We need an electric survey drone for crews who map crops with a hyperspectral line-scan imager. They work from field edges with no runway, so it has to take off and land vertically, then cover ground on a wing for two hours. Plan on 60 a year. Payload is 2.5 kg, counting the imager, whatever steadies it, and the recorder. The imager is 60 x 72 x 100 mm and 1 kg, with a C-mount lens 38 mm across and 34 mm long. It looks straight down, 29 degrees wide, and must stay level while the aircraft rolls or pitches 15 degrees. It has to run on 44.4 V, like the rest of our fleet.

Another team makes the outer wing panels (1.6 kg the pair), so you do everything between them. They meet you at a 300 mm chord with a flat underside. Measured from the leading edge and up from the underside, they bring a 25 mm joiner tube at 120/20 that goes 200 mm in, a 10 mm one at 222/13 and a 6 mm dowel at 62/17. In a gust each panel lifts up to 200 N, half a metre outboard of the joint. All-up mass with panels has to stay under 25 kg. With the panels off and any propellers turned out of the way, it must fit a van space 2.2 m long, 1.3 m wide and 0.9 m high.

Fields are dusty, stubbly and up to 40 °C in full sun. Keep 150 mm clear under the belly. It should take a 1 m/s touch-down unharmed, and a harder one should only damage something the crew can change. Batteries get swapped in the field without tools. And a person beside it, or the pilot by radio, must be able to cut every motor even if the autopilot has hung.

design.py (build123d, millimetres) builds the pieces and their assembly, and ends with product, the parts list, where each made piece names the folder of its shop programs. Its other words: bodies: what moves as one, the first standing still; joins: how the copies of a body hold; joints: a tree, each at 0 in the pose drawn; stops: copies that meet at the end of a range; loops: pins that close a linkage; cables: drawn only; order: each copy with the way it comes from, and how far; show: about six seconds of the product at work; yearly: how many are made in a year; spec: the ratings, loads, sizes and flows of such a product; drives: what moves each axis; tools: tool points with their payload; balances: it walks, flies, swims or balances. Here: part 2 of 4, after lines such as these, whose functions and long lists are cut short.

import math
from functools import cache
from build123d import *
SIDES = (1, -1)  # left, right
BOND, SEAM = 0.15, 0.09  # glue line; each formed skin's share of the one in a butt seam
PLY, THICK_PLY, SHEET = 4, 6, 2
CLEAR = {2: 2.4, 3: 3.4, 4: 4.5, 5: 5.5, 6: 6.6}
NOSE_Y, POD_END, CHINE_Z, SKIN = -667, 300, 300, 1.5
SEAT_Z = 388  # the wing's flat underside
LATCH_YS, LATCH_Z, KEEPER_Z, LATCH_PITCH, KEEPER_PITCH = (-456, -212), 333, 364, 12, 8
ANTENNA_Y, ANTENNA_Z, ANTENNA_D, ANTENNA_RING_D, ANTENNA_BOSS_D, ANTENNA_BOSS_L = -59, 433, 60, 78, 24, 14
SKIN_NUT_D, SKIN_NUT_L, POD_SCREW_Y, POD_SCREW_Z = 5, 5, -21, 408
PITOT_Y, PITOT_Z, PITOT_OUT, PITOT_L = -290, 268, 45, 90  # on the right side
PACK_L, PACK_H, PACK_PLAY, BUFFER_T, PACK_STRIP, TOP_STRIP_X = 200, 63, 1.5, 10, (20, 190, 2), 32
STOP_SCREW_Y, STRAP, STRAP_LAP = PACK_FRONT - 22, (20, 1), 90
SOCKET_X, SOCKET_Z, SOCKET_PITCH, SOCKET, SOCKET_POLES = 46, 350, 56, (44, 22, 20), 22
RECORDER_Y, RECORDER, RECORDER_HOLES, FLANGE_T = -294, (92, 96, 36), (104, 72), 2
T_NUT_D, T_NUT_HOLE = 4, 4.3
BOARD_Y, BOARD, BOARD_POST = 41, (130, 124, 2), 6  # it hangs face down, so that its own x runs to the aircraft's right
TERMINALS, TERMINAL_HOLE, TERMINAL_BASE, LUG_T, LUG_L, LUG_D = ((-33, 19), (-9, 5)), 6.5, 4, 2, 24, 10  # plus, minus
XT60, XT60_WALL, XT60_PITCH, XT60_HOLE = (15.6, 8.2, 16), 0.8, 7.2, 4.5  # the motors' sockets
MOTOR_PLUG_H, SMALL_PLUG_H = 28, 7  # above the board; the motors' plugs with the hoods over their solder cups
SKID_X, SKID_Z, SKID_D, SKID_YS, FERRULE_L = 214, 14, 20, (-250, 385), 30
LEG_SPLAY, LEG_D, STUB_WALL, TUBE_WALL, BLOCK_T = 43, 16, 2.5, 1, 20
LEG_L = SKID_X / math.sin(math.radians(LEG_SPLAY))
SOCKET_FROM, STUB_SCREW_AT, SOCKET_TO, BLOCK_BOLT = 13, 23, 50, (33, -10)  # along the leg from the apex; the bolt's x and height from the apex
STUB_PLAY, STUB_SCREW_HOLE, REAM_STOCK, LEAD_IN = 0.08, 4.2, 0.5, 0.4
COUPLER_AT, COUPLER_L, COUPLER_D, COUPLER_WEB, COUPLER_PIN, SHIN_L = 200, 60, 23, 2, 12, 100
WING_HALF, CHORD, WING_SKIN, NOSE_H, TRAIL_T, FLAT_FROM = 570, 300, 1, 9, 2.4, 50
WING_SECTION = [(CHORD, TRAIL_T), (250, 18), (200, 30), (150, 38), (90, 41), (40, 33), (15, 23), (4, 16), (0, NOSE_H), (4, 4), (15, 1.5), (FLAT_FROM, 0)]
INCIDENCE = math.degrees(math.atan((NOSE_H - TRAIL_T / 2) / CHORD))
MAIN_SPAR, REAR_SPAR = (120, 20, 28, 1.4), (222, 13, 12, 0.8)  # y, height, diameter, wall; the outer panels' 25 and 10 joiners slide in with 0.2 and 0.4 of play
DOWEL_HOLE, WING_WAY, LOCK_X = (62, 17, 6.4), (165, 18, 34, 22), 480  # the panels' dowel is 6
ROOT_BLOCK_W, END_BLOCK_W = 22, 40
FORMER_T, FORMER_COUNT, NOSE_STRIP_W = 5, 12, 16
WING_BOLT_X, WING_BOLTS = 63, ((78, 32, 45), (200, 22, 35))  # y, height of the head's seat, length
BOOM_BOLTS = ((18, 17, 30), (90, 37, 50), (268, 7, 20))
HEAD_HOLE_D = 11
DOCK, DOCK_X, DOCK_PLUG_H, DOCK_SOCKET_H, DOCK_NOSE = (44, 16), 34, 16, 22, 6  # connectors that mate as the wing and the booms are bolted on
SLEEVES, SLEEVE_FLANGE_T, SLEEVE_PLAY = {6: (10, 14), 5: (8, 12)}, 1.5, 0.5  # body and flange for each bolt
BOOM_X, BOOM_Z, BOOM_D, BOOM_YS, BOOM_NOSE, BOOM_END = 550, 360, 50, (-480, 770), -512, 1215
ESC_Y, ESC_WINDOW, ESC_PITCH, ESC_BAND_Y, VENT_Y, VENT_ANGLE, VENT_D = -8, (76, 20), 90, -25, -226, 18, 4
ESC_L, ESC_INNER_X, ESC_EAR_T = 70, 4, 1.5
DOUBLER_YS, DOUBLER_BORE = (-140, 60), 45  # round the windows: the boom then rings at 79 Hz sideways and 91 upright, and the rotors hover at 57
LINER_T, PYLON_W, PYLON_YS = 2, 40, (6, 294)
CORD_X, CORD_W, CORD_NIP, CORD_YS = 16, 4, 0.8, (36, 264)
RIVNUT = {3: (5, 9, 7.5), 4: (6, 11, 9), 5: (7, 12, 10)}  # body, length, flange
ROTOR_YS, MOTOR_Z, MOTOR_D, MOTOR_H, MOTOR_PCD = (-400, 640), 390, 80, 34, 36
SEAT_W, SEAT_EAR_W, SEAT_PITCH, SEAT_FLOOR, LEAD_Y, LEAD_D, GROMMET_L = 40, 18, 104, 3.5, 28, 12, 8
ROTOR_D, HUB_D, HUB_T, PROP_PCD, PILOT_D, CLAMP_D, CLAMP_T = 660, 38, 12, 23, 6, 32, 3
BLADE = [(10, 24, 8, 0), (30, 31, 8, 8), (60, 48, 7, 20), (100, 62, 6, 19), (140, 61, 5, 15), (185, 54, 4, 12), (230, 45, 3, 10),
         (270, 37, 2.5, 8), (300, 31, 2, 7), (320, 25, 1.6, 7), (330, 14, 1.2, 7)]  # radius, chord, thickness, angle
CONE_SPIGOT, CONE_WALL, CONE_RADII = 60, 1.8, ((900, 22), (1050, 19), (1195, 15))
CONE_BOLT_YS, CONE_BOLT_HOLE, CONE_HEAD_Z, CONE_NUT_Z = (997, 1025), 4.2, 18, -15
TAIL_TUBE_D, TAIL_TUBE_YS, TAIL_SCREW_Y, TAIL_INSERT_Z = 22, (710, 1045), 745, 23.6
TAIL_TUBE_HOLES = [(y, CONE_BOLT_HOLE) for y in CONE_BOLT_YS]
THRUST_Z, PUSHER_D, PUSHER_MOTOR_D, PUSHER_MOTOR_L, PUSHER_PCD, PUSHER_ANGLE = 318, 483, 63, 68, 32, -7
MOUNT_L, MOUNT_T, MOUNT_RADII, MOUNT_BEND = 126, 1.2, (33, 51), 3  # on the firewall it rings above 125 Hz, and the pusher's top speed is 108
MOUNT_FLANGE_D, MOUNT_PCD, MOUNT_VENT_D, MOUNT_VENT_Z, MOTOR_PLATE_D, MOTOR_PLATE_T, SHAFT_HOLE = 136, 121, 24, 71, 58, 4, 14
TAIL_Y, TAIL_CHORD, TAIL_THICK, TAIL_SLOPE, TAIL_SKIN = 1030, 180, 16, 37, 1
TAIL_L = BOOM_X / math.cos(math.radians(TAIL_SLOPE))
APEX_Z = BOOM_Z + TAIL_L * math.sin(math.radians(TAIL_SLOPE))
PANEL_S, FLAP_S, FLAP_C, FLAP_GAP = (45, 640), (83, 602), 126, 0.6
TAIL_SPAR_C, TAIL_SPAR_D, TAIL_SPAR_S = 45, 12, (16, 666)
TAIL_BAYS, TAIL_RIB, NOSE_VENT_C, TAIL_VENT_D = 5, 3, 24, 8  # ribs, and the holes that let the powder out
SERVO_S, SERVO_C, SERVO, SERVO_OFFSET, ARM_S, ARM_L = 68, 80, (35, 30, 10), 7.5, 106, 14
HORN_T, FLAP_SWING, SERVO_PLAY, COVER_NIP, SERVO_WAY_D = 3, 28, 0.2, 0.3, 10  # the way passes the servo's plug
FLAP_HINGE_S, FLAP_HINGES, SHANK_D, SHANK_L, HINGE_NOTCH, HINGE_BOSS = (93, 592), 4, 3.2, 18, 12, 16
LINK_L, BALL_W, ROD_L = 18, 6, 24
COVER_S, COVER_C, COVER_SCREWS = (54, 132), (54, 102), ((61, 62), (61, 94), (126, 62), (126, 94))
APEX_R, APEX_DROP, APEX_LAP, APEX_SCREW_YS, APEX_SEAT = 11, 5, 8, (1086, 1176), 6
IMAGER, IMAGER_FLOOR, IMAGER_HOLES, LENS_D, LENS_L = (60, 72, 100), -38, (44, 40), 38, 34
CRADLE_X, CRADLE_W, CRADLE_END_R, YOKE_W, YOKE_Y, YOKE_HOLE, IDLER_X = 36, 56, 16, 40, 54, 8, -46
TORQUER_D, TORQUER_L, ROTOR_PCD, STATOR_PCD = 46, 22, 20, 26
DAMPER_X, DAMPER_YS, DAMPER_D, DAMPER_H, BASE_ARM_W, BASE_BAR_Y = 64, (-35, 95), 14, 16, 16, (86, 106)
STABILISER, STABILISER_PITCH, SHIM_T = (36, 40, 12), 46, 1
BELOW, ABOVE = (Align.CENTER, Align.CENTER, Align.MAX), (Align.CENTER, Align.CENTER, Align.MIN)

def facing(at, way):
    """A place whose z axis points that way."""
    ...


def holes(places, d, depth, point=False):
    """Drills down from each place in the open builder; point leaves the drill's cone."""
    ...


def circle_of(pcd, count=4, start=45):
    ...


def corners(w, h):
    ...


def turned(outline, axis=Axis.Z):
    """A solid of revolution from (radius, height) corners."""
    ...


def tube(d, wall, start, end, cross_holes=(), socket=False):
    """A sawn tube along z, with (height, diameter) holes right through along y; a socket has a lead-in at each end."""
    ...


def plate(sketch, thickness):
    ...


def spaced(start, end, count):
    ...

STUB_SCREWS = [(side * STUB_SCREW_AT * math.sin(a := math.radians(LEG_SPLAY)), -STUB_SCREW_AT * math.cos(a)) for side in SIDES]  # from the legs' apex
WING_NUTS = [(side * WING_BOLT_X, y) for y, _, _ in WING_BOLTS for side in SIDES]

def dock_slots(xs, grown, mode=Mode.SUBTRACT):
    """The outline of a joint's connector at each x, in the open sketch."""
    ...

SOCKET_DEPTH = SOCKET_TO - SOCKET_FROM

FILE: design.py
STUB_L, STUB_FIT_L, PIN_HOLE = COUPLER_AT - COUPLER_WEB / 2 - SOCKET_FROM, SOCKET_DEPTH + 2, 3.2
STUB_HOLES = [(STUB_L + COUPLER_WEB / 2 - COUPLER_PIN, PIN_HOLE)]
STUB_TAP = facing((0, LEG_D / 2, STUB_SCREW_AT - SOCKET_FROM), (0, 1, 0))


def make_leg_stub():
    """Its turned end slides into the block's reamed socket, where one screw holds it and clocks its cross hole."""
    r, fit = LEG_D / 2, (LEG_D - STUB_PLAY) / 2
    with BuildPart() as part:
        add(tube(LEG_D, STUB_WALL, 0, STUB_L, STUB_HOLES))
        add(turned([(fit - LEAD_IN, 0), (r + 1, 0), (r + 1, STUB_FIT_L), (fit, STUB_FIT_L), (fit, LEAD_IN)]), mode=Mode.SUBTRACT)
        holes([STUB_TAP], 4, r)
    return part.part


def make_shin():
    return tube(LEG_D, TUBE_WALL, 0, SHIN_L)


COUPLER_BORE, COUPLER_WEB_HOLE, COUPLER_TIP_D, COUPLER_TAPER = LEG_D + 0.2, 10, 19, 12


def make_leg_coupler():
    """Bonded on the shin and bolted to the stub, so that the skid comes off for transport."""
    r, end, bore = COUPLER_D / 2, COUPLER_L / 2, COUPLER_BORE / 2
    half = [(COUPLER_WEB_HOLE / 2, COUPLER_WEB / 2), (bore, COUPLER_WEB / 2), (bore, end - 0.4), (bore + 0.4, end), (COUPLER_TIP_D / 2, end), (r, end - COUPLER_TAPER)]
    with BuildPart() as part:
        add(turned(half + [(x, -z) for x, z in half[::-1]]))
        holes([facing((0, r, -COUPLER_PIN), (0, 1, 0))], PIN_HOLE, COUPLER_D)
    return part.part


def make_skid_tee():
    """The skid runs along y, the shin comes down z."""
    floor = LEG_L - COUPLER_AT - COUPLER_WEB / 2 - SHIN_L
    with BuildPart() as part:
        Cylinder(SKID_Z - 0.5, 44, rotation=(90, 0, 0))
        Cone(12.5, 10.5, floor + 24, align=ABOVE)
        holes([facing((0, 22, 0), (0, 1, 0))], SKID_D + 2 * BOND, 44)
        holes([(0, 0, floor + 24)], LEG_D + 2 * BOND, 24)
    return part.part


def make_skid():
    return tube(SKID_D, TUBE_WALL, *SKID_YS)


# ---------------------------------------------------------------- wing (sections as y, height above the underside)

@cache
def wing_line(inset):
    """Points from the top of the trailing edge round the nose to where the underside turns flat."""
    way = Vector(*WING_SECTION[1]) - Vector(*WING_SECTION[0])
    curve = Edge.make_spline([Vector(*p) for p in WING_SECTION], tangents=[way.normalized() + Vector(0, 0.03), Vector(1, 0)])
    nose = curve.param_at_point((0, NOSE_H))
    marks = [nose * (1 - (1 - k / 20) ** 2) for k in range(20)] + [nose + (1 - nose) * (k / 8) ** 1.6 for k in range(9)]
    return [curve @ t + Vector(-(curve % t).Y, (curve % t).X) * inset for t in marks]


def wing_section(inset=0):
    points = wing_line(inset)
    with BuildSketch() as section:
        with BuildLine():
            Spline(*points, tangents=[points[1] - points[0], (1, 0)])
            Polyline(points[-1], (CHORD + inset, inset), points[0] + Vector(2 * inset, 0), points[0]) if inset else Polyline(points[-1], (CHORD, 0), points[0])
        make_face()
    return section.sketch


def wing_holes(side):
    """(place, diameter, depth)."""
    bolts = [(x, y, 6) for x, y in WING_NUTS] + [(s * BOOM_X, y, 5) for s in SIDES for y, _, _ in BOOM_BOLTS]
    if side > 0:
        listed = [(x, y, HEAD_HOLE_D) for x, y, _ in bolts] + [(s * BOOM_X, REAR_SPAR[0], CLEAR[3]) for s in SIDES]
    else:
        listed = [(x, y, SLEEVES[d][0] + SLEEVE_PLAY) for x, y, d in bolts] + [(s * LOCK_X, MAIN_SPAR[0], CLEAR[5]) for s in SIDES]
    return [(facing((x, y, 45 if side > 0 else -3), (0, 0, side)), d, 42 if side > 0 else 8) for x, y, d in listed]


def wing_skin(side):
    """The skins part on the chord line."""
    with BuildPart() as part:
        with BuildSketch(Plane.YZ):
            add(wing_section())
            add(wing_section(WING_SKIN), mode=Mode.SUBTRACT)
            with Locations(Pos(0, NOSE_H + side * SEAM) * Rot(0, 0, -INCIDENCE)):
                Rectangle(2 * CHORD + 20, 60, align=(Align.CENTER, Align.MIN if side > 0 else Align.MAX), mode=Mode.INTERSECT)
        extrude(amount=WING_HALF, both=True)
        for place, d, depth in wing_holes(side):
            holes([place], d, depth)
    return part.part


def make_upper_skin():
    return wing_skin(1)


DOCK_XS = [side * x for x in (DOCK_X, BOOM_X) for side in SIDES]


def make_lower_skin():
    with BuildPart() as part:
        add(wing_skin(-1))
        with BuildSketch():
            dock_slots(DOCK_XS, 0, Mode.ADD)
        extrude(amount=2 * WING_SKIN, both=True, mode=Mode.SUBTRACT)
    return part.part


def rib_outline():
    with BuildSketch() as outline:
        add(wing_section_inside())
        for y, z, d, *_ in (MAIN_SPAR, REAR_SPAR):
            with Locations((y, z)):
                Circle(d / 2 + BOND, mode=Mode.SUBTRACT)
        with Locations(WING_WAY[:2]):
            SlotOverall(*WING_WAY[2:], mode=Mode.SUBTRACT)
    return outline.sketch


@cache
def wing_section_inside(end=284):
    inset = WING_SKIN + BOND
    points = [p for p in wing_line(inset) if p.X < end]
    top = Edge.make_spline(wing_line(inset)[:6]).intersect(Plane.YZ.offset(end)).vertex()
    with BuildSketch() as section:
        with BuildLine():
            Spline((end, top.Y), *points[1:])
            Polyline(points[-1], (end, inset), (end, top.Y))
        make_face()
    return section.sketch


def open_rib():
    with BuildSketch() as outline:
        add(rib_outline())
        with Locations((66, 19)):
            SlotOverall(56, 20, mode=Mode.SUBTRACT)
    return outline.sketch


def make_rib():
    return plate(open_rib(), PLY)


BAY_XS = (WING_BOLT_X + ROOT_BLOCK_W / 2, BOOM_X - END_BLOCK_W / 2)  # between the root block and the end block
FORMER_XS = spaced(BAY_XS[0] - FORMER_T / 2, BAY_XS[1] + FORMER_T / 2, FORMER_COUNT + 2)[1:-1]
RIB_X, NOSE_STRIP_L = DOCK_X - DOCK[1] / 2 - PLY / 2, BAY_XS[1] - BAY_XS[0] - 2 * BOND


def make_former():
    with BuildSketch() as outline:
        add(open_rib())
        split(bisect_by=Plane.YZ.offset(NOSE_STRIP_W + BOND), keep=Keep.TOP)
    return plate(outline.sketch, FORMER_T)


def nose_strip_section():
    with BuildSketch() as section:
        add(wing_section_inside())
        split(bisect_by=Plane.YZ.offset(NOSE_STRIP_W), keep=Keep.BOTTOM)
    return section.sketch


def make_nose_strip():
    """Both skins lap it, so that their seam at the leading edge is no bare butt."""
    return plate(nose_strip_section(), NOSE_STRIP_L)


def hard_rib(width, bolts, d, end=False):
    """A boxed rib, open below, with sleeves round the spars and a pillar at each bolt. An end rib also holds the boom's socket and takes the outer panel."""
    wall, (body, flange) = 2.5, SLEEVES[d]
    with BuildPart() as hollow:
        with BuildSketch(Plane.YZ):
            with Locations((0, -wall)):
                add(wing_section_inside())
            with Locations((CHORD / 2 - 8, 20)):
                Rectangle(CHORD - 56, 60, mode=Mode.INTERSECT)
            for y, z, sleeve, *_ in (MAIN_SPAR, REAR_SPAR, *[DOWEL_HOLE] * end):
                with Locations((y, z)):
                    Circle(sleeve / 2 + wall, mode=Mode.SUBTRACT)
                    Rectangle(sleeve / 2, 2 * MAIN_SPAR[2], mode=Mode.SUBTRACT)
        extrude(amount=width / 2 - wall, both=True)
        with Locations(*[(0, y, 20) for y, _, _ in bolts]):
            Box(width, flange + 2 * wall, 60, mode=Mode.SUBTRACT)
        if end:
            with BuildSketch():
                dock_slots([0], LINER_T, Mode.ADD)
            extrude(amount=50, both=True, mode=Mode.SUBTRACT)
            with Locations(*[(side * (CORD_X + 1), CHORD / 2, 0) for side in SIDES]):  # lips that back the skin over the pylon's cords
                Box(2 * CORD_W, CHORD, 2 * (WING_SKIN + 2), mode=Mode.SUBTRACT)
    with BuildPart() as part:
        with BuildSketch(Plane.YZ):
            add(rib_outline())
            if end:
                with Locations(DOWEL_HOLE[:2]):
                    Circle(DOWEL_HOLE[2] / 2, mode=Mode.SUBTRACT)
        extrude(amount=width / 2, both=True)
        add(hollow.part, mode=Mode.SUBTRACT)
        for y, seat, _ in bolts:
            holes([(0, y, 50)], body + 2 * BOND, 55)
            holes([(0, y, 50)], flange + SLEEVE_PLAY, 50 - seat + SLEEVE_FLANGE_T)
        if end:
            with BuildSketch():
                dock_slots([0], 0, Mode.ADD)
            extrude(amount=DOCK_SOCKET_H + BOND, mode=Mode.SUBTRACT)
            holes([(0, REAR_SPAR[0], 50)], CLEAR[3], 46)
    return part.part


def make_root_block():
    return hard_rib(ROOT_BLOCK_W, WING_BOLTS, 6)


def make_end_block():
    """End rib and boom hard point in one; it serves both ends."""
    return hard_rib(END_BLOCK_W, BOOM_BOLTS, 5, end=True)


def bolt_sleeve(d, length):
    """Takes a bolt's preload through the nylon rib down to its nut; z = 0 is the head's seat."""
    bore, body, flange = (size / 2 for size in (CLEAR[d], *SLEEVES[d]))
    return turned([(bore, 0), (flange, 0), (flange, -SLEEVE_FLANGE_T), (body, -SLEEVE_FLANGE_T), (body, 0.3 - length), (body - 0.3, -length), (bore, -length)])


NUT_DROP = SEAT_Z - BOOM_Z - BOOM_D / 2 - 1  # from the wing's underside to a rivet nut's flange


def make_front_wing_sleeve():
    return bolt_sleeve(6, WING_BOLTS[0][1])


def make_rear_wing_sleeve():
    return bolt_sleeve(6, WING_BOLTS[1][1])


def make_front_boom_sleeve():
    return bolt_sleeve(5, BOOM_BOLTS[0][1] + NUT_DROP)


def make_middle_boom_sleeve():
    return bolt_sleeve(5, BOOM_BOLTS[1][1] + NUT_DROP)


def make_rear_boom_sleeve():
    return bolt_sleeve(5, BOOM_BOLTS[2][1] + NUT_DROP)


# For the pins that come with the outer panels and hold their joiners; deburred inside
LOCK_HOLES, REAR_LOCK_HOLES = ([(side * x, CLEAR[d]) for side in SIDES] for x, d in ((LOCK_X, 5), (BOOM_X, 3)))


def make_main_spar():
    return tube(*MAIN_SPAR[2:], -WING_HALF, WING_HALF, LOCK_HOLES, socket=True)


def make_rear_spar():
    return tube(*REAR_SPAR[2:], -WING_HALF, WING_HALF, REAR_LOCK_HOLES, socket=True)


# ---------------------------------------------------------------- booms (about the boom's axis)

BOOM_R = BOOM_D / 2
SEAT_NUT_YS = [y + side * SEAT_PITCH / 2 for y in ROTOR_YS for side in SIDES]
ESC_NUTS = [facing((side * BOOM_R, ESC_Y + j * ESC_PITCH / 2, 0), (side, 0, 0)) for side in SIDES for j in SIDES]
VENTS = [Rot(0, side * (90 - VENT_ANGLE), 0) * Pos(0, VENT_Y, BOOM_R) for side in SIDES]
DOUBLER_D = BOOM_D - 2 * (TUBE_WALL + BOND)


def boom_holes(start=BOOM_YS[0], end=BOOM_YS[1]):
    """(place, diameter, depth) between two stations."""
    top = [(y, RIVNUT[4][0]) for y in SEAT_NUT_YS] + [(y, RIVNUT[5][0]) for y, _, _ in BOOM_BOLTS]
    top += [(y - math.copysign(LEAD_Y, y), LEAD_D) for y in ROTOR_YS]
    listed = ([(Pos(0, y, BOOM_R), d, 7) for y, d in top] + [(place, RIVNUT[3][0], 6) for place in ESC_NUTS] + [(place, VENT_D, 4) for place in VENTS]
              + [(Pos(0, TAIL_SCREW_Y, BOOM_R), CLEAR[4], BOOM_D + 2)])
    return [hole for hole in listed if start < hole[0].position.Y < end]


def boom_cuts(start, end):
    """The controllers' windows, one each side, and the drilled holes, in the open builder."""
    with BuildSketch(Plane.YZ) as windows:
        with Locations((ESC_Y, 0)):
            RectangleRounded(*ESC_WINDOW, 4)
    extrude(windows.sketch, amount=BOOM_D, both=True, mode=Mode.SUBTRACT)
    for place, d, depth in boom_holes(start, end):
        holes([place], d, depth)


def make_boom_tube():
    with BuildPart() as part:
        with BuildSketch(Plane.XZ.offset(-BOOM_YS[1])):
            Circle(BOOM_R)
            Circle(BOOM_R - TUBE_WALL, mode=Mode.SUBTRACT)
        extrude(amount=BOOM_YS[1] - BOOM_YS[0])
        with BuildSketch():
            dock_slots([0], LINER_T, Mode.ADD)
        extrude(amount=BOOM_D, mode=Mode.SUBTRACT)
        boom_cuts(*BOOM_YS)
    return part.part


def make_boom_doubler():
    """Bonded into the tube where it is bent most and cut most; the rivet nuts pass through both."""
    (start, end), r, bore = DOUBLER_YS, DOUBLER_D / 2, DOUBLER_BORE / 2
    with BuildPart() as part:
        add(turned([(bore, start), (r - LEAD_IN, start), (r, start + LEAD_IN), (r, end - LEAD_IN), (r - LEAD_IN, end), (bore, end)], Axis.Y))
        boom_cuts(start, end)
    return part.part


def make_boom_nose():
    """y = 0 is the tube's end."""
    length, plug, wall = BOOM_YS[0] - BOOM_NOSE, BOOM_R - TUBE_WALL - BOND, 2.5
    with BuildPart() as part:
        with BuildSketch():
            Ellipse(BOOM_R, length)
            Ellipse(BOOM_R - wall, length - wall, mode=Mode.SUBTRACT)
            Rectangle(BOOM_D, BOOM_D, align=(Align.MIN, Align.MAX), mode=Mode.INTERSECT)
            Polygon((BOOM_R - wall, 0), (plug, 0), (plug, 13.5), (plug - 0.5, 14), (BOOM_R - wall, 14), align=None)
        revolve(axis=Axis.Y)
    return part.part


CORD_Z = SEAT_Z - BOOM_Z + CORD_NIP - CORD_W


def make_pylon():
    """Beds the round boom under the flat wing; its collar holds the plug in the tube's slot.

    It is bonded while the boom is bolted to its wing, so that the glue line takes up the sleeves' tolerance; the cords in its grooves then nip the joint.
    """
    start, end = PYLON_YS
    with BuildPart() as part:
        with BuildSketch(Plane.XY.offset(BOOM_R - 9)):
            with Locations((0, (start + end) / 2)):
                SlotOverall(end - start, PYLON_W, rotation=90)
        extrude(amount=SEAT_Z - BOOM_Z - BOOM_R + 9)
        holes([facing((0, CHORD, 0), (0, 1, 0))], BOOM_D + BOND, CHORD)
        holes([(0, y, BOOM_D) for y, _, _ in BOOM_BOLTS], RIVNUT[5][2] + 1, BOOM_D)
        for grown, mode in ((LINER_T - 0.25, Mode.ADD), (0, Mode.SUBTRACT)):
            with BuildSketch(Plane.XY.offset(SEAT_Z - BOOM_Z)):
                dock_slots([0], grown, Mode.ADD)
            extrude(amount=-8, mode=mode)
        with Locations(*[(side * CORD_X, sum(CORD_YS) / 2, CORD_Z) for side in SIDES]):
            Box(CORD_W + 1, CORD_YS[1] - CORD_YS[0] + 1, CORD_W, align=ABOVE, mode=Mode.SUBTRACT)
    return part.part


SEAT_RISE, SEAT_H = MOTOR_Z - BOOM_Z, 14
HEAD_POCKET_D, FLANGE_POCKET_D = 8.5, 10


def motor_seat_plan():
    with BuildSketch() as plan:
        RectangleRounded(SEAT_W, SEAT_W, 4)
        SlotCenterToCenter(SEAT_PITCH, SEAT_EAR_W, rotation=90)
        fillet([v for v in plan.vertices() if abs(abs(v.X) - SEAT_EAR_W / 2) < 0.1 and abs(v.Y) < SEAT_W], 6)
    return plan.sketch


def make_motor_seat():
    """z = 0 is the motor's face."""
    with BuildPart() as part:
        extrude(motor_seat_plan(), amount=SEAT_H, dir=(0, 0, -1))
        holes([facing((0, SEAT_PITCH, -SEAT_RISE), (0, 1, 0))], BOOM_D, 2 * SEAT_PITCH)
        for points, pocket in ((circle_of(MOTOR_PCD), HEAD_POCKET_D), ([(0, side * SEAT_PITCH / 2) for side in SIDES], FLANGE_POCKET_D)):
            holes(points, CLEAR[4], SEAT_H)
            holes([(x, y, -SEAT_FLOOR) for x, y in points], pocket, SEAT_H)
        holes([(0, LEAD_Y)], LEAD_D, SEAT_H)
    return part.part


def make_propeller_clamp():
    with BuildSketch() as outline:
        Circle(CLAMP_D / 2)
        Circle(PILOT_D / 2 + 0.15, mode=Mode.SUBTRACT)
        with Locations(*circle_of(PROP_PCD)):
            Circle(1.6, mode=Mode.SUBTRACT)
    return plate(outline.sketch, CLAMP_T)


def make_motor_plate():
    """Backs the mount's floor from inside."""
    with BuildSketch() as outline:
        Circle(MOTOR_PLATE_D / 2)
        with Locations(*circle_of(PUSHER_PCD, start=0)):
            Circle(CLEAR[4] / 2, mode=Mode.SUBTRACT)
        Circle(SHAFT_HOLE / 2, mode=Mode.SUBTRACT)
    return plate(outline.sketch, MOTOR_PLATE_T)


MOUNT_SLOPE = math.degrees(math.atan((MOUNT_RADII[1] - MOUNT_RADII[0]) / (MOUNT_L - MOUNT_T)))


def mount_side(out):
    """The mount's inside as (radius, height) from the shaft hole to the rim, moved out by so much; the motor's face is at height 0."""
    shift = out * math.tan(math.radians(45 - MOUNT_SLOPE / 2))
    bends = [(r + shift, z - out) for r, z in zip(MOUNT_RADII, (MOUNT_T, MOUNT_L))]
    return FilletPolyline((SHAFT_HOLE / 2, MOUNT_T - out), *bends, (MOUNT_FLANGE_D / 2, MOUNT_L - out), radius=[MOUNT_BEND + out, MOUNT_BEND + MOUNT_T - out])


def mount_holes():
    """(place, diameter, depth): for the motor's screws, the flange's screws, and cooling air and wires."""
    r = MOUNT_RADII[0] + (MOUNT_VENT_Z - MOUNT_T) * math.tan(math.radians(MOUNT_SLOPE))
    return ([(facing((x, y, 0), (0, 0, -1)), CLEAR[4], 4) for x, y in circle_of(PUSHER_PCD, start=0)] + [(Pos(x, y, MOUNT_L), CLEAR[5], 4) for x, y in circle_of(MOUNT_PCD)]
            + [(Rot(0, 0, 90 * k) * Pos(r, 0, MOUNT_VENT_Z) * Rot(0, 90 + MOUNT_SLOPE, 0) * Pos(0, 0, 2), MOUNT_VENT_D, 12) for k in range(4)])


def make_motor_mount():
    """A spun cone that takes the pusher's load out to the firewall's rim, and shelters its controller."""
    with BuildPart() as part:
        with BuildSketch(Plane.XZ):
            with BuildLine():
                inside, outside = mount_side(0), mount_side(MOUNT_T)
                for end in (0, 1):
                    Line(inside @ end, outside @ end)
            make_face()
        revolve(axis=Axis.Z)
        for place, d, depth in mount_holes():
            holes([place], d, depth)
    return part.part


# ---------------------------------------------------------------- tail (panels as s, c and the left one's underside)

TAILS = [Plane((side * BOOM_X, TAIL_Y, BOOM_Z), x_dir=(-side * math.cos(a := math.radians(TAIL_SLOPE)), 0, math.sin(a)),
               z_dir=(-math.sin(a), 0, -side * math.cos(a))).location for side in SIDES]


def tail_half_thickness(c):
    """NACA four-digit section with a blunt trailing edge."""
    u = c / TAIL_CHORD
    return 5 * TAIL_THICK * (0.2969 * math.sqrt(u) - 0.126 * u - 0.3516 * u ** 2 + 0.2843 * u ** 3 - 0.1015 * u ** 4) + 0.45 * u


@cache
def tail_section(inset=0):
    end = TAIL_CHORD - 16 * bool(inset)
    top = [(2 * inset + (end - 2 * inset) * (k / 9) ** 2) for k in range(1, 10)]
    top = [(c, tail_half_thickness(c) - inset * (1.25 if c < 6 else 1.05)) for c in top]
    with BuildSketch() as section:
        with BuildLine():
            Spline(*top[::-1], (2 * inset, 0), *[(c, -n) for c, n in top])
            Line(top[-1], (end, -top[-1][1]))
        make_face()
    return section.sketch


def tail_cells(end):
    """The hollows before and behind the spar's sleeve."""
    with BuildSketch() as cells:
        add(tail_section(TAIL_SKIN))
        with Locations((TAIL_SPAR_C, 0)):
            Circle(TAIL_SPAR_D / 2 + BOND + TAIL_SKIN, mode=Mode.SUBTRACT)
            Rectangle(8, 2 * TAIL_THICK, mode=Mode.SUBTRACT)
        split(bisect_by=Plane.YZ.offset(end), keep=Keep.BOTTOM)
    return cells.sketch


def along_span(sketch, start, end):
    with BuildPart() as part:
        extrude(Plane.YZ.offset(start) * sketch, amount=end - start, dir=(1, 0, 0))
    return part.part


def span_hole(c, start, end, d):
    return Solid.make_cylinder(d / 2, end - start, Plane((start, c, 0), z_dir=(1, 0, 0)))


def block(s, c, n):
    return Solid.make_box(s[1] - s[0], c[1] - c[0], n[1] - n[0], Plane((s[0], c[0], n[0])))


FLAP_R = round(tail_half_thickness(FLAP_C), 1)
FLAP_FRONT = FLAP_C - FLAP_R - FLAP_GAP
SERVO_CS = (SERVO_C + SERVO_OFFSET - SERVO[1], SERVO_C + SERVO_OFFSET)
SERVO_N = SERVO[2] / 2
HINGE_SS = spaced(*FLAP_HINGE_S, FLAP_HINGES)
ARM_BAY = ((SERVO_S + SERVO[0], ARM_S + 13), (SERVO_C - 14, SERVO_C + 14))


@cache
def make_left_tail_panel():
    with BuildPart() as part:
        add(along_span(tail_section(), *PANEL_S))
        add(block((FLAP_S[0] - FLAP_GAP, FLAP_S[1] + FLAP_GAP), (FLAP_FRONT, TAIL_CHORD + 1), (-10, 10)), mode=Mode.SUBTRACT)
        ribs = spaced(PANEL_S[0] + TAIL_RIB / 2, PANEL_S[1] - TAIL_RIB / 2, TAIL_BAYS + 1)
        bosses = [block((s - SHANK_D, s + SHANK_D), (COVER_C[1], FLAP_C), (-10, 10)) for s in HINGE_SS]
        for start, end in zip(ribs, ribs[1:]):
            bay = along_span(tail_cells(FLAP_FRONT - 1.2), start + TAIL_RIB / 2, end - TAIL_RIB / 2)
            add(bay.cut(block(COVER_S, (TAIL_SPAR_C, COVER_C[1] + 2), (-10, 10)), *bosses), mode=Mode.SUBTRACT)
        add(span_hole(COVER_C[1] + 9, PANEL_S[0], COVER_S[0], 5), mode=Mode.SUBTRACT)
        add([span_hole(NOSE_VENT_C, *PANEL_S, TAIL_VENT_D), span_hole(SERVO_C - SERVO_OFFSET, COVER_S[1], PANEL_S[1], TAIL_VENT_D)], mode=Mode.SUBTRACT)
        add(span_hole(TAIL_SPAR_C, *PANEL_S, TAIL_SPAR_D + 2 * BOND), mode=Mode.SUBTRACT)
        holes([facing((s, FLAP_C, 0), (0, 1, 0)) for s in HINGE_SS], SHANK_D + 2 * BOND, SHANK_L + 1)
        # servo bay in the underside; the cover comes down on the servo before it meets the recess
        add(block(COVER_S, COVER_C, (SERVO_N - COVER_NIP, 10)), mode=Mode.SUBTRACT)
        add(block((SERVO_S - SERVO_PLAY, SERVO_S + SERVO[0] + SERVO_PLAY), (SERVO_CS[0] - SERVO_PLAY, SERVO_CS[1] + SERVO_PLAY), (-SERVO_N, 10)), mode=Mode.SUBTRACT)
        add(block(*ARM_BAY, (-SERVO_N, 10)), mode=Mode.SUBTRACT)
        add(span_hole(SERVO_C - SERVO_OFFSET, PANEL_S[0], SERVO_S, SERVO_WAY_D), mode=Mode.SUBTRACT)
        holes([(s, c, SERVO_N) for s, c in COVER_SCREWS], 1.7, 7)
    return part.part


def make_right_tail_panel():
    with BuildPart() as part:
        add(make_left_tail_panel().mirror(Plane.XY))
    return part.part


COVER_SEAT = SERVO_N + 1.5


@cache
def make_left_servo_cover():
    """Clamps the servo in its bay; the blister, open aft, covers the arm."""
    s, c = (COVER_S[0] + 0.3, COVER_S[1] - 0.3), (COVER_C[0] + 0.3, COVER_C[1] - 0.3)
    (s0, s1), height = ARM_BAY[0], ARM_L + 7
    with BuildPart() as part:
        add(along_span(tail_section(), *s))
        add(block(s, c, (SERVO_N, 10)), mode=Mode.INTERSECT)
        for wall, mode, floor in ((0, Mode.ADD, SERVO_N), (1.2, Mode.SUBTRACT, SERVO_N - 1)):
            with BuildSketch(Plane.YZ.offset(s0 - 2.5 + wall)):
                with BuildLine():
                    front, end = (c[0] + 1 + 3 * wall, floor), c[1] + wall
                    Spline(front, (SERVO_C - 13 + wall, height - 3 - wall), (SERVO_C + 2, height - wall), tangents=[(0.5, 1), (1, 0)])
                    Polyline((SERVO_C + 2, height - wall), (end, height - wall), (end, floor), front)
                make_face()
            extrude(amount=s1 - s0 + 4 - 2 * wall, dir=(1, 0, 0), mode=mode)
        holes([(x, y, 10) for x, y in COVER_SCREWS], 2.4, 10)
        holes([(x, y, 10) for x, y in COVER_SCREWS], 5, 10 - COVER_SEAT)
    return part.part


def make_right_servo_cover():
    with BuildPart() as part:
        add(make_left_servo_cover().mirror(Plane.XY))
    return part.part


HORN_SLOT = (4, 18)  # behind the hinge line


def make_ruddervator():
    """Symmetric, so that it serves both sides."""
    with BuildSketch() as section:
        add(tail_section())
        split(bisect_by=Plane.YZ.offset(FLAP_C), keep=Keep.TOP)
        with Locations((FLAP_C, 0)):
            Circle(FLAP_R - 0.1)
    with BuildSketch() as cell:
        add(tail_section(TAIL_SKIN))
        split(bisect_by=Plane.YZ.offset(FLAP_C + 3), keep=Keep.TOP)
    with BuildPart() as part:
        add(along_span(section.sketch, *FLAP_S))
        bosses = [block((s - HINGE_BOSS / 2, s + HINGE_BOSS / 2), (FLAP_FRONT, FLAP_C + SHANK_L + 2), (-10, 10)) for s in HINGE_SS]
        start, end = ARM_S + HORN_T + 5, FLAP_S[1]
        hollow = along_span(cell.sketch, start, end) + span_hole(FLAP_C, start + 2, end - 4, 2 * (FLAP_R - 0.1 - TAIL_SKIN))
        add(hollow.cut(*bosses, block((HINGE_SS[-1], end), (FLAP_FRONT, FLAP_C + 3), (-10, 10))), mode=Mode.SUBTRACT)
        add(along_span(cell.sketch, FLAP_S[0], ARM_S - 5).cut(block((FLAP_S[0], ARM_S), (FLAP_FRONT, FLAP_C + SHANK_L + 2), (-10, 10))), mode=Mode.SUBTRACT)
        for s in HINGE_SS:  # a notch for each hinge's knuckle, wide enough to draw its pin
            add(block((s - HINGE_NOTCH / 2, s + HINGE_NOTCH / 2), (FLAP_FRONT, FLAP_C + 4.2), (-10, 10)), mode=Mode.SUBTRACT)
        holes([facing((s, FLAP_C, 0), (0, -1, 0)) for s in HINGE_SS], SHANK_D + 2 * BOND, SHANK_L + 0.5)
        holes([facing(((a + b) / 2, FLAP_FRONT, 0), (0, -1, 0)) for a, b in zip(HINGE_SS, HINGE_SS[1:])], 4.5, FLAP_R)  # for the powder
        add(block((ARM_S - BOND, ARM_S + HORN_T + BOND), (FLAP_C + HORN_SLOT[0] - BOND, FLAP_C + HORN_SLOT[1] + BOND), (-10, 10)), mode=Mode.SUBTRACT)
    return part.part


def make_horn():
    """Sketched as c from the hinge line, and depth below the section's middle."""
    front, rear = HORN_SLOT
    with BuildPart() as part:
        with BuildSketch():
            Polygon((front, -3), (rear, -3), (rear, 6), (3, ARM_L + 2.6), (-3, ARM_L - 2.6), (front, 6), align=None)
            with Locations((0, ARM_L)):
                Circle(4)
        extrude(amount=HORN_T)
        holes([(0, ARM_L, HORN_T)], 3, HORN_T)
    return part.part


def make_tail_spar():
    return tube(TAIL_SPAR_D, TUBE_WALL, *TAIL_SPAR_S)


def make_tail_tube():
    return tube(TAIL_TUBE_D, TUBE_WALL, *TAIL_TUBE_YS, TAIL_TUBE_HOLES)


TAIL_INSERTS = [facing((0, TAIL_SCREW_Y, side * TAIL_INSERT_Z), (0, 0, side)) for side in SIDES]

@cache
def make_left_tail_cone():
    """The boom's tapered end with the stub of the tail panel."""
    start, plug, bore = BOOM_YS[1] - CONE_SPIGOT, BOOM_R - TUBE_WALL - 0.25, TAIL_TUBE_D / 2 + BOND
    outside = [(BOOM_R, BOOM_YS[1]), *[(r, y) for y, r in CONE_RADII]]
    inside = [(r - CONE_WALL, y) for r, y in outside]
    stub = Pos(-BOOM_X, 0, -BOOM_Z) * TAILS[0]
    with BuildPart() as part:
        with BuildSketch():
            with BuildLine():
                Polyline((0, BOOM_END), (0, start), (plug - 1, start), (plug, start + 1), (plug, BOOM_YS[1]), outside[0])
                flank = Spline(*outside)
                Spline(outside[-1], (0, BOOM_END), tangents=[flank % 1, (-1, 0)])
            make_face()
        revolve(axis=Axis.Y)
        add(stub * along_span(tail_section(), 0, PANEL_S[0] - 0.2))
        add(stub * along_span(tail_cells(TAIL_CHORD - 20), BOOM_R - 3, PANEL_S[0] - 2 * TAIL_RIB), mode=Mode.SUBTRACT)
        add(stub * span_hole(NOSE_VENT_C, BOOM_R, PANEL_S[0], TAIL_VENT_D), mode=Mode.SUBTRACT)
        add(stub * span_hole(TAIL_SPAR_C, 0, PANEL_S[0], TAIL_SPAR_D + 2 * BOND), mode=Mode.SUBTRACT)
        add(stub * span_hole(SERVO_C - SERVO_OFFSET, 0, PANEL_S[0], SERVO_WAY_D), mode=Mode.SUBTRACT)
        front, ((r0, y0), (r1, y1)) = TAIL_SCREW_Y, inside[1:3]  # solid rings carry the tail tube and the screws
        rings = [(bore if solid else r0 + (r1 - r0) * (y + v - y0) / (y1 - y0), y + v) for y in CONE_BOLT_YS for v, solid in ((-8, False), (-8, True), (8, True), (8, False))]
        room = [(0, start), (bore, start), (bore, start + 4), (plug - 2, start + 4), (plug - 2, front - 6), (bore, front - 6), (bore, front + 6), (plug - 2, front + 6),
                (plug - 2, BOOM_YS[1] + 4), (inside[0][0] - 0.3, BOOM_YS[1] + 8), inside[1], *rings, inside[2], inside[3],
                (8, BOOM_END - 8), (2.5, BOOM_END - 4), (2.5, BOOM_END + 1), (0, BOOM_END + 1)]
        add(turned(room, Axis.Y), mode=Mode.SUBTRACT)
        holes([place * Pos(0, 0, 1) for place in TAIL_INSERTS], 5, 10)
        holes([(0, y, BOOM_R) for y in CONE_BOLT_YS], CONE_BOLT_HOLE, BOOM_D)
        holes([facing((0, y, z + side * 8), (0, 0, side)) for y in CONE_BOLT_YS for z, side in zip((CONE_HEAD_Z, CONE_NUT_Z), SIDES)], 12, 8)
    return part.part


def make_right_tail_cone():
    with BuildPart() as part:
        add(make_left_tail_cone().mirror(Plane.YZ))
    return part.part


LAP_Z = APEX_Z - APEX_DROP


def apex_half(side):
    """A panel's tip with half of the ridge; the left half lies on top of the right one."""
    with BuildPart() as tip:
        add(along_span(tail_section(), PANEL_S[1] + 0.2, TAIL_L))
        add(along_span(tail_cells(TAIL_CHORD - 20), PANEL_S[1], TAIL_SPAR_S[1]), mode=Mode.SUBTRACT)
        add(span_hole(TAIL_SPAR_C, PANEL_S[1], TAIL_SPAR_S[1] + 0.5, TAIL_SPAR_D + 2 * BOND), mode=Mode.SUBTRACT)
    with BuildPart() as part:
        with BuildSketch(Plane.XY.offset(LAP_Z)):
            with Locations((0, TAIL_Y + TAIL_CHORD / 2 - 3)):
                SlotOverall(TAIL_CHORD + 16, 2 * APEX_R, rotation=90)
            split(bisect_by=Plane.YZ)
        revolve(axis=Axis((0, 0, LAP_Z), (0, -side, 0)), revolution_arc=180)
        split(bisect_by=Plane((-side * (APEX_LAP - 0.3), 0, 0), z_dir=(side, 0, 0)))
        add((TAILS[side < 0] * tip.part).split(Plane((side * APEX_LAP, 0, 0), z_dir=(side, 0, 0))))
        tops = [(0, y, LAP_Z + 20) for y in APEX_SCREW_YS]
        holes(tops, CLEAR[4] if side > 0 else 5, 40)
        holes(tops, 8, 20 - APEX_SEAT)
    return part.part


def make_left_apex():
    return apex_half(1)


def make_right_apex():
    return apex_half(-1)


# ---------------------------------------------------------------- bought units

def make_lift_base():
    with BuildPart() as part:
        add(turned([(9.5, 0), (MOTOR_D / 2 - 4, 0), (MOTOR_D / 2 - 2, 2), (MOTOR_D / 2 - 2, 5), (22, 5), (22, 7), (13, 7), (13, 27), (9.5, 27)]))
        with PolarLocations(LEAD_Y, 4):
            Cylinder(LEAD_D / 2 + 1, 16, mode=Mode.SUBTRACT)
        holes([facing((x, y, 0), (0, 0, -1)) for x, y in circle_of(MOTOR_PCD)], 4, 6.5)
    return part.part


def windings(bore, outside, z0, z1, teeth):
    with BuildPart() as part:
        with BuildSketch(Plane.XY.offset(z0)):
            Circle(0.62 * outside)
            with PolarLocations(0.78 * outside, teeth):
                Rectangle(0.42 * outside, 3.2 * outside / teeth)
            Circle(bore, mode=Mode.SUBTRACT)
        extrude(amount=z1 - z0)
    return part.part


def make_lift_windings():
    return windings(13, MOTOR_D / 2 - 5.5, 9, 26, 24)


def make_lift_bell():
    r = MOTOR_D / 2
    with BuildPart() as part:
        add(turned([(0, 1), (3.95, 1), (3.95, 27.5), (16, 27.5), (16, 29), (r - 4.5, 27.5), (r - 4.5, 7), (r, 7), (r, 27), (r - 3, 30), (16, 32), (16, MOTOR_H),
                    (PILOT_D / 2, MOTOR_H), (PILOT_D / 2, MOTOR_H + HUB_T + CLAMP_T + 1), (0, MOTOR_H + HUB_T + CLAMP_T + 1)]))
        with BuildSketch(Plane.XY.offset(26)):
            with PolarLocations(27, 8):
                Trapezoid(18, 14, 72, rotation=90)
        extrude(amount=8, mode=Mode.SUBTRACT)
        holes([(x, y, MOTOR_H) for x, y in circle_of(PROP_PCD)], 3, 6.5)
    return part.part


def ring(bore, outside, width):
    return turned([(bore / 2, 0), (outside / 2, 0), (outside / 2, width), (bore / 2, width)])


def make_pusher_base():
    with BuildPart() as part:
        add(turned([(9.5, 0), (29, 0), (31, 2), (31, 8), (12, 8), (12, 52), (9.5, 52)]))
        holes([facing((x, y, 0), (0, 0, -1)) for x, y in circle_of(PUSHER_PCD, start=0)], 4, 8)
    return part.part


def make_pusher_windings():
    return windings(12, 27, 11, 51, 12)


def make_pusher_bell():
    r, top = PUSHER_MOTOR_D / 2, PUSHER_MOTOR_L
    with BuildPart() as part:
        add(turned([(0, 1), (3.95, 1), (3.95, 53), (28, 53), (28, 9), (r, 9), (r, 54), (r - 4, 57), (16, 58), (16, top),
                    (PILOT_D / 2, top), (PILOT_D / 2, top + HUB_T + CLAMP_T + 1), (0, top + HUB_T + CLAMP_T + 1)]))
        with PolarLocations(22, 6), Locations((0, 0, 55)):
            Cylinder(4.5, 8, mode=Mode.SUBTRACT)
        holes([(x, y, top) for x, y in circle_of(PROP_PCD)], 3, 8)
    return part.part


def propeller(diameter, hand, pitch=1):
    """Blades along y; hand 1 lifts along z when it turns anticlockwise."""
    size, sections = diameter / ROTOR_D, []
    for r, chord, t, angle in BLADE:
        place = Pos(0, r * size, HUB_T / 2) * Rot(0, hand * angle * pitch, 0) * Plane.XZ.location
        c = chord * (size if r > 30 else 1) * hand
        faces = ([(-c / 2, 0), (-c / 4, 0.5 * t), (0, 0.5 * t), (c / 4, 0.35 * t), (c / 2, 0)], [(c / 2, 0), (c / 4, -0.25 * t), (0, -0.4 * t), (-c / 4, -0.45 * t), (-c / 2, 0)])
        sections.append(Wire([place * Edge.make_spline([Vector(*p) for p in side], parameters=[0, 1, 2, 3, 4]) for side in faces]))
    blade = Solid.make_loft(sections)
    with BuildPart() as part:
        Cylinder(HUB_D / 2, HUB_T, align=ABOVE)
        add([blade, blade.rotate(Axis.Z, 180)])
        holes([(0, 0, HUB_T)], PILOT_D + 0.05, HUB_T)
        holes([(x, y, HUB_T) for x, y in circle_of(PROP_PCD)], 3.2, HUB_T)
    return part.part


def make_lift_controller():
    """Drops into the boom's left window from outside, leads first; its heat sink's ears lie on the rivet nuts."""
    length, height, ear = ESC_WINDOW[0] - 1, ESC_WINDOW[1] - 1, BOOM_R + 1
    with BuildPart() as part:
        for x, size in ((ESC_INNER_X, ESC_L), (BOOM_R - 6, length)):
            with BuildSketch(Plane.YZ.offset(x)):
                RectangleRounded(size, height, 4)
            extrude(amount=ear + ESC_EAR_T - x)
        with BuildSketch(Plane.YZ.offset(ear)):
            SlotCenterToCenter(ESC_PITCH, 8)
            with GridLocations(ESC_PITCH, 0, 2, 1):
                Circle(CLEAR[3] / 2, mode=Mode.SUBTRACT)
        extrude(amount=ESC_EAR_T)
        with Locations(*[(ear, 0, z) for z in (-5.4, -1.8, 1.8, 5.4)]):
            Box(8, length - 8, 1.8, mode=Mode.SUBTRACT)
        with Locations((ear, ESC_BAND_Y, 0)):
            Box(4, 4, height, mode=Mode.SUBTRACT)
    return part.part


def case(size, screws=(), fins=0, flange=()):
    """A boxed unit standing on z = 0, with M3 holes in its underside or plain ones in a flange."""
    w, d, h = size
    with BuildPart() as part:
        Box(w, d, h, align=ABOVE)
        fillet(part.edges().filter_by(Axis.Z), 4)
        if fins:
            with Locations((0, 0, h)), GridLocations(w / (fins + 1), 0, fins, 1):
                Box(w / (2 * fins + 2), d, 8, mode=Mode.SUBTRACT)
        if screws:
            holes([facing((x, y, 0), (0, 0, -1)) for x, y in screws], 3, 6)
        if flange:
            with BuildSketch():
                RectangleRounded(2 * flange[0][0] + 10, d, 4)
                with Locations(*flange):
                    Circle(CLEAR[3] / 2, mode=Mode.SUBTRACT)
            extrude(amount=FLANGE_T)
    return part.part


STABILISER_HOLES = [(side * STABILISER_PITCH / 2, 0) for side in SIDES]


def make_imager():
    with BuildPart() as part:
        add(case(IMAGER, corners(*IMAGER_HOLES)))
        holes([Rot(180, 0, 0)], 25.4, 6)  # C-mount, 1 inch by 32
        holes([facing((x, -IMAGER[1] / 2, -IMAGER_FLOOR), (0, -1, 0)) for x, _ in STABILISER_HOLES], 3, 6)
    return part.part


def make_lens():
    r = LENS_D / 2
    return turned([(0, 4), (12.7, 4), (12.7, 0), (r - 2, 0), (r - 2, -8), (r, -8), (r, -LENS_L), (r - 3, -LENS_L), (r - 4, 3 - LENS_L), (0, 2 - LENS_L)])


def make_torquer_stator():
    with BuildPart() as part:
        add(turned([(4, 0), (TORQUER_D / 2, 0), (TORQUER_D / 2, 7), (19, 7), (19, 15.5), (4, 15.5)]))
        holes([facing((x, y, 0), (0, 0, -1)) for x, y in circle_of(STATOR_PCD)], 3, 6)
    return part.part


def make_torquer_rotor():
    r = TORQUER_D / 2
    with BuildPart() as part:
        add(turned([(3, 1), (3.95, 1), (3.95, 16), (19.5, 16), (19.5, 7.5), (r, 7.5), (r, TORQUER_L - 1), (r - 1, TORQUER_L), (3, TORQUER_L)]))
        holes([(x, y, TORQUER_L) for x, y in circle_of(ROTOR_PCD)], 3, 5.5)
    return part.part


def make_damper():
    r = DAMPER_D / 2
    with BuildPart() as part:
        add(turned([(0, -6), (1.5, -6), (1.5, 0), (r, 0), (r, 2), (r - 1.5, DAMPER_H / 2), (r, DAMPER_H - 2), (r, DAMPER_H), (0, DAMPER_H)]))
        holes([Pos(0, 0, DAMPER_H)], 3, 6)
    return part.part


def make_servo():
    with BuildPart() as part:
        add(block((SERVO_S, SERVO_S + SERVO[0]), SERVO_CS, (-SERVO_N, SERVO_N)))
        add(span_hole(SERVO_C, SERVO_S + SERVO[0] - 6, SERVO_S + SERVO[0], 6.1), mode=Mode.SUBTRACT)
    return part.part


def make_servo_arm():
    """z runs along the output shaft from the arm's inner face."""
    with BuildPart() as part:
        with BuildSketch():
            with Locations((0, ARM_L / 2)):
                SlotCenterToCenter(ARM_L, 8, rotation=90)
        extrude(amount=HORN_T)
        Cylinder(3, ARM_S - SERVO_S - SERVO[0] + 5, align=BELOW)
        holes([(0, ARM_L, HORN_T)], 3, HORN_T)
    return part.part


def hinge_half(way, knuckles):
    """Half of a hinge point about its pin on z, its shank along x that way; knuckles: (middle, width)."""
    with BuildPart() as part:
        for middle, width in knuckles:
            with Locations((0, 0, middle)):
                Cylinder(2.4, width)
                with Locations((way * 2, 0, 0)):
                    Box(4, 2.4, width)
        with Locations(facing((way * 3, 0, 0), (way, 0, 0))):
            Cylinder(SHANK_D / 2, SHANK_L - 3, align=ABOVE)
    return part.part


def make_fixed_hinge_half():
    with BuildPart() as part:
        add(hinge_half(-1, [(0, 1.8)]))
        Cylinder(0.62, 2, mode=Mode.SUBTRACT)
    return part.part


def make_moving_hinge_half():
    with BuildPart() as part:
        add(hinge_half(1, [(side * 1.7, 1.4) for side in SIDES]))
        Cylinder(0.6, 4.8)
    return part.part


def make_link_ball():
    with BuildPart() as part:
        Sphere(3)
        Cylinder(2.3, BALL_W)
        Cylinder(1.5, BALL_W, mode=Mode.SUBTRACT)
    return part.part


def make_ball_link():
    """About its ball, the shank along x."""
    with BuildPart() as part:
        Cylinder(4.5, 3.2)
        with Locations(facing((3.5, 0, 0), (1, 0, 0))):
            Cylinder(2.75, LINK_L - 3.5, align=ABOVE)
        Sphere(3.01, mode=Mode.SUBTRACT)
        holes([facing((LINK_L, 0, 0), (1, 0, 0))], 3, 10)
    return part.part


def make_airspeed_probe():
    """A pitot-static tube along x on a mast; the sensor is in the stud."""
    with BuildPart() as part:
        add(turned([(0, -26), (5, -26), (5, -16), (6, -16), (6, 0), (9, 0), (9, 2), (4, 5), (4, PITOT_OUT + 4), (0, PITOT_OUT + 4)]))
        with Locations(facing((0, 0, PITOT_OUT), (1, 0, 0))):
            add(turned([(0, 0), (3, 0), (3, PITOT_L - 6), (1.5, PITOT_L), (1, PITOT_L), (1, PITOT_L - 20), (0, PITOT_L - 20)]))
        holes([(PITOT_L - 30, 0, PITOT_OUT + 3)], 1, 6)
    return part.part


def make_antenna():
    with BuildPart() as part:
        Cylinder(ANTENNA_D / 2, 14, align=ABOVE)
        fillet(part.edges().sort_by(Axis.Z)[-1], 5)
        Cylinder(6, ANTENNA_BOSS_L + 8, align=BELOW)
    return part.part


def make_battery_socket():
    """Flange on z = 0, body down through the panel."""
    width, height, depth = SOCKET
    with BuildPart() as part:
        with BuildSketch():
            RectangleRounded(SOCKET_PITCH + 8, height + 3, 4)
        extrude(amount=3)
        with BuildSketch():
            RectangleRounded(width, height, 2)
        extrude(amount=-depth)
        with Locations((0, 0, 3)):
            Box(width - 4, height - 4, 14, align=BELOW, mode=Mode.SUBTRACT)
        holes([(side * SOCKET_PITCH / 2, 0, 3) for side in SIDES], 3.2, 3)
    return part.part


def make_pull_strap():
    """Webbing on the rear pack's sleeve; its tail lies over the front pack and ends in a finger loop under the hatch. y = 0 is the front pack's face."""
    width, t = STRAP
    with BuildPart() as part:
        with BuildSketch(Plane.YZ):
            with Locations((-8, 0)):
                Rectangle(PACK_L + STRAP_LAP + 8, t, align=(Align.MIN, Align.MIN))
            with Locations((-8, t - 13)):
                SlotOverall(26, 14, rotation=90)
                SlotOverall(26 - 2 * t, 14 - 2 * t, rotation=90, mode=Mode.SUBTRACT)
        extrude(amount=width / 2, both=True)
    return part.part


def make_terminal_stud():
    """z = 0 is the board's face."""
    spigot = TERMINAL_HOLE / 2 - 0.05
    return turned([(0, -BOARD[2]), (spigot, -BOARD[2]), (spigot, 0), (8, 0), (8, TERMINAL_BASE), (3, TERMINAL_BASE), (3, TERMINAL_BASE + 10), (0, TERMINAL_BASE + 10)])


def xt60_body(inset, z0, z1):
    """One end is bevelled, so that it mates only one way round."""
    with BuildPart() as part:
        with BuildSketch(Plane.XY.offset(z0)) as outline:
            Rectangle(XT60[0] - 2 * inset, XT60[1] - 2 * inset)
            chamfer(outline.vertices().group_by(Axis.X)[0], 2.5 - inset)
        extrude(amount=z1 - z0)
    return part.part


def make_motor_socket():
    """z = 0 is the board's face."""
    with BuildPart() as part:
        add(xt60_body(XT60_WALL, XT60[2] / 2, XT60[2]))
        add(xt60_body(0, 0, XT60[2] / 2))
        with GridLocations(XT60_PITCH, 0, 2, 1):
            Cylinder(XT60_HOLE / 2 - 0.05, BOARD[2] + 1, align=BELOW)
    return part.part


def make_motor_plug():
    with BuildPart() as part:
        add(xt60_body(0, XT60[2] / 2, MOTOR_PLUG_H))
        add(make_motor_socket(), mode=Mode.SUBTRACT)
    return part.part


def make_ring_lug():
    """Its barrel points to -x."""
    with BuildPart() as part:
        with BuildSketch():
            Circle(6.5)
            Rectangle(12, LUG_D - 2, align=(Align.MAX, Align.CENTER))
            Circle(3.2, mode=Mode.SUBTRACT)
        extrude(amount=LUG_T)
        with Locations(facing((-LUG_L, 0, LUG_D / 2 + 0.2), (-1, 0, 0))):
            Cylinder(LUG_D / 2, LUG_L - 9, align=BELOW)
    return part.part


def dock_nose(grown):
    """The tapered nose by which a plug finds its socket."""
    with BuildPart() as part:
        with BuildSketch():
            SlotOverall(DOCK[0] - 4 + 2 * grown, DOCK[1] - 4 + 2 * grown, rotation=90)
        extrude(amount=DOCK_NOSE + grown, taper=20)
    return part.part


def dock_body(height):
    with BuildPart() as part:
        with BuildSketch():
            SlotOverall(DOCK[0] - 2 * BOND, DOCK[1] - 2 * BOND, rotation=90)
        extrude(amount=height)
    return part.part


def make_dock_plug():
    """z = 0 is the wing's underside."""
    with BuildPart() as part:
        add([dock_body(-DOCK_PLUG_H), dock_nose(0)])
    return part.part


def make_dock_socket():
    with BuildPart() as part:
        add(dock_body(DOCK_SOCKET_H))
        add(dock_nose(0.3), mode=Mode.SUBTRACT)
    return part.part


SERVO_PLUG, TAIL_SOCKET_OUT, TAIL_SOCKET_IN = (8, 2.8, 14), 8, 12


def make_tail_socket():
    """Ends the boom's servo lead; its rubber body is pushed into the tail tube's mouth, at z = 0."""
    r = TAIL_TUBE_D / 2 - TUBE_WALL + 0.1
    with BuildPart() as part:
        add(turned([(0, -TAIL_SOCKET_OUT), (5, -TAIL_SOCKET_OUT), (5, 0), (r, 0), (r, TAIL_SOCKET_IN - 1), (r - 1, TAIL_SOCKET_IN), (0, TAIL_SOCKET_IN)]))
        with Locations((0, 0, TAIL_SOCKET_IN - SERVO_PLUG[2] / 2)):
            Box(*SERVO_PLUG, align=ABOVE, mode=Mode.SUBTRACT)
    return part.part


def make_tail_plug():
    with BuildPart() as part:
        with Locations((0, 0, TAIL_SOCKET_IN)):
            Box(*SERVO_PLUG)
    return part.part


def make_aileron_socket():
    with BuildPart() as part:
        with BuildSketch():
            SlotOverall(WING_WAY[2] - BOND, WING_WAY[3] - BOND)
        extrude(amount=-7)
        holes([(x, 0, 0) for x in (-10, -5, 0, 5, 10)], 2.5, 5)
    return part.part


def make_arming_switch():
    return turned([(0, -26), (5, -26), (5, -16), (6, -16), (6, 0), (7.5, 0), (7.5, 2), (4.5, 2), (4.5, 8), (0, 8)])


LATCH_PIVOT, LATCH_REACH = (0, -1, 6.5), 28.4  # in the latch's place: y runs up the skin


def make_latch_base():
    with BuildPart() as part:
        Box(10, 22, 1, align=ABOVE)
        with Locations(*[(side * 4.5, LATCH_PIVOT[1], 0) for side in SIDES]):
            Box(1, 8, 9, align=ABOVE)
        with Locations(LATCH_PIVOT):
            Cylinder(1, 10, rotation=(0, 90, 0))
        holes([(0, side * LATCH_PITCH / 2, 1) for side in SIDES], 2.2, 1)
    return part.part


def make_latch_lever():
    _, y, z = LATCH_PIVOT
    with BuildPart() as part:
        with BuildSketch(Plane.YZ):
            Polygon((y - 2.5, z - 2.5), (y + 3, z - 2.5), (y + 3, z), (LATCH_REACH - 4, z - 1), (LATCH_REACH + 0.3, z - 1), (LATCH_REACH + 0.3, z - 3.4),
                    (LATCH_REACH + 2.6, z - 5.7), (LATCH_REACH + 2.9, z - 5.7), (LATCH_REACH + 2.9, z + 0.5), (y + 3, z + 2.5), (y - 2.5, z + 2.5), align=None)
        extrude(amount=3.8, both=True)
        with BuildSketch():
            with Locations((0, (LATCH_REACH - 1) / 2)):
                Rectangle(5, LATCH_REACH - 7)
        extrude(amount=10, mode=Mode.SUBTRACT)
        with Locations(LATCH_PIVOT):
            Cylinder(1.05, 10, rotation=(0, 90, 0), mode=Mode.SUBTRACT)
    return part.part


def make_latch_keeper():
    with BuildPart() as part:
        Box(14, 11, 1, align=ABOVE)
        with BuildSketch(Plane.YZ):
            Polygon((-5.5, 0), (-3.5, 0), (-3.5, 4.6), (-4.6, 5.7), (-5.5, 5.7), align=None)
        extrude(amount=4, both=True)
        holes([(side * KEEPER_PITCH / 2, 2, 1) for side in SIDES], 2.2, 1)
    return part.part


def make_ferrule():
    with BuildPart() as part:
        Cylinder(SKID_Z, FERRULE_L, align=BELOW)
        fillet(part.edges().sort_by(Axis.Z)[0], 9)
        holes([(0, 0, 0)], SKID_D - 0.6, FERRULE_L - 8)
    return part.part


def make_grommet():
    r = LEAD_D / 2 + 0.1
    bore = LEAD_D / 2 - 1
    return turned([(bore, 1), (r + 0.7, 1), (r + 0.7, 0), (r, 0), (r, -GROMMET_L), (bore, -GROMMET_L)])


def make_yoke_bush():
    """Keeps the pitch motor's lead off the yoke's edge; z = 0 is the sheet's far side."""
    r, bore = YOKE_HOLE / 2 + 0.1, 2.5
    return turned([(bore, 0), (r, 0), (r, SHEET), (r + 1.5, SHEET), (r + 1.5, SHEET + 1), (bore, SHEET + 1)])


# ---------------------------------------------------------------- standard parts

HEADS = {"ISO4762": {4: (7, 4, 3), 6: (10, 6, 5)}, "ISO7380": {3: (5.7, 1.65, 2), 4: (7.6, 2.2, 2.5), 5: (9.5, 2.75, 3)},
         "ISO7045": {2: (4, 1.6, 1.2)}, "TAPPING": {2.2: (4.2, 1.8, 1.2), 2.9: (5.5, 2.4, 1.6)}}  # head, height, socket


@cache
def screw(standard, d, length):
    head, height, key = HEADS[standard][d]
    crown = [(head / 2, 0.9 * height), (0.45 * head, height)] if standard == "ISO4762" else [(head / 2, 0.15 * height), (0.42 * head, 0.55 * height), (0.22 * head + 0.3, height)]
    tip = [(0.1 * d, -length), (d / 2, 0.8 * d - length)] if standard == "TAPPING" else [(0.39 * d, -length), (d / 2, 0.12 * d - length)]
    with BuildPart() as part:
        add(turned([(0, -length), *tip, (d / 2, 0), (head / 2, 0), *crown, (0, height)]))
        with BuildSketch(Plane.XY.offset(height)):
            RegularPolygon(key / 2, 6, major_radius=False)
        extrude(amount=-0.55 * height, mode=Mode.SUBTRACT)
    return part.part


@cache
def nut(d, flats, height, collar=0):
    with BuildPart() as part:
        with BuildSketch():
            RegularPolygon(flats / 2, 6, major_radius=False)
        extrude(amount=height)
        if collar:
            Cylinder(0.47 * flats, height + collar, align=ABOVE)
        holes([(0, 0, height + collar)], d, height + collar)
    return part.part


def t_nut():
    """M3; z = 0 is the back of the plywood."""
    return turned([(1.5, -0.8), (6, -0.8), (6, 0), (T_NUT_D / 2, 0), (T_NUT_D / 2, PLY - 0.2), (1.5, PLY - 0.2)])


def skin_nut():
    """M3, bonded in from inside; z = 0 is the skin's outside."""
    r, base = SKIN_NUT_D / 2, -SKIN - 0.4
    return turned([(1.5, 0), (r, 0), (r, base), (6, base), (6, base - 0.8), (r, base - 0.8), (r, -SKIN_NUT_L), (1.5, -SKIN_NUT_L)])


def rivet_nut(d):
    body, length, flange = RIVNUT[d]
    return turned([(d / 2, 1), (flange / 2, 1), (flange / 2, 0), (body / 2, 0), (body / 2, -length), (d / 2, -length)])


# ---------------------------------------------------------------- places

def upright(y, thickness):
    """A frame sketched as x, z, with its front face at y."""
    return Plane.XZ.offset(-y - thickness).location


LEFT, RIGHT, AFT, FORE, UP, DOWN = (1, 0, 0), (-1, 0, 0), (0, 1, 0), (0, -1, 0), (0, 0, 1), (0, 0, -1)
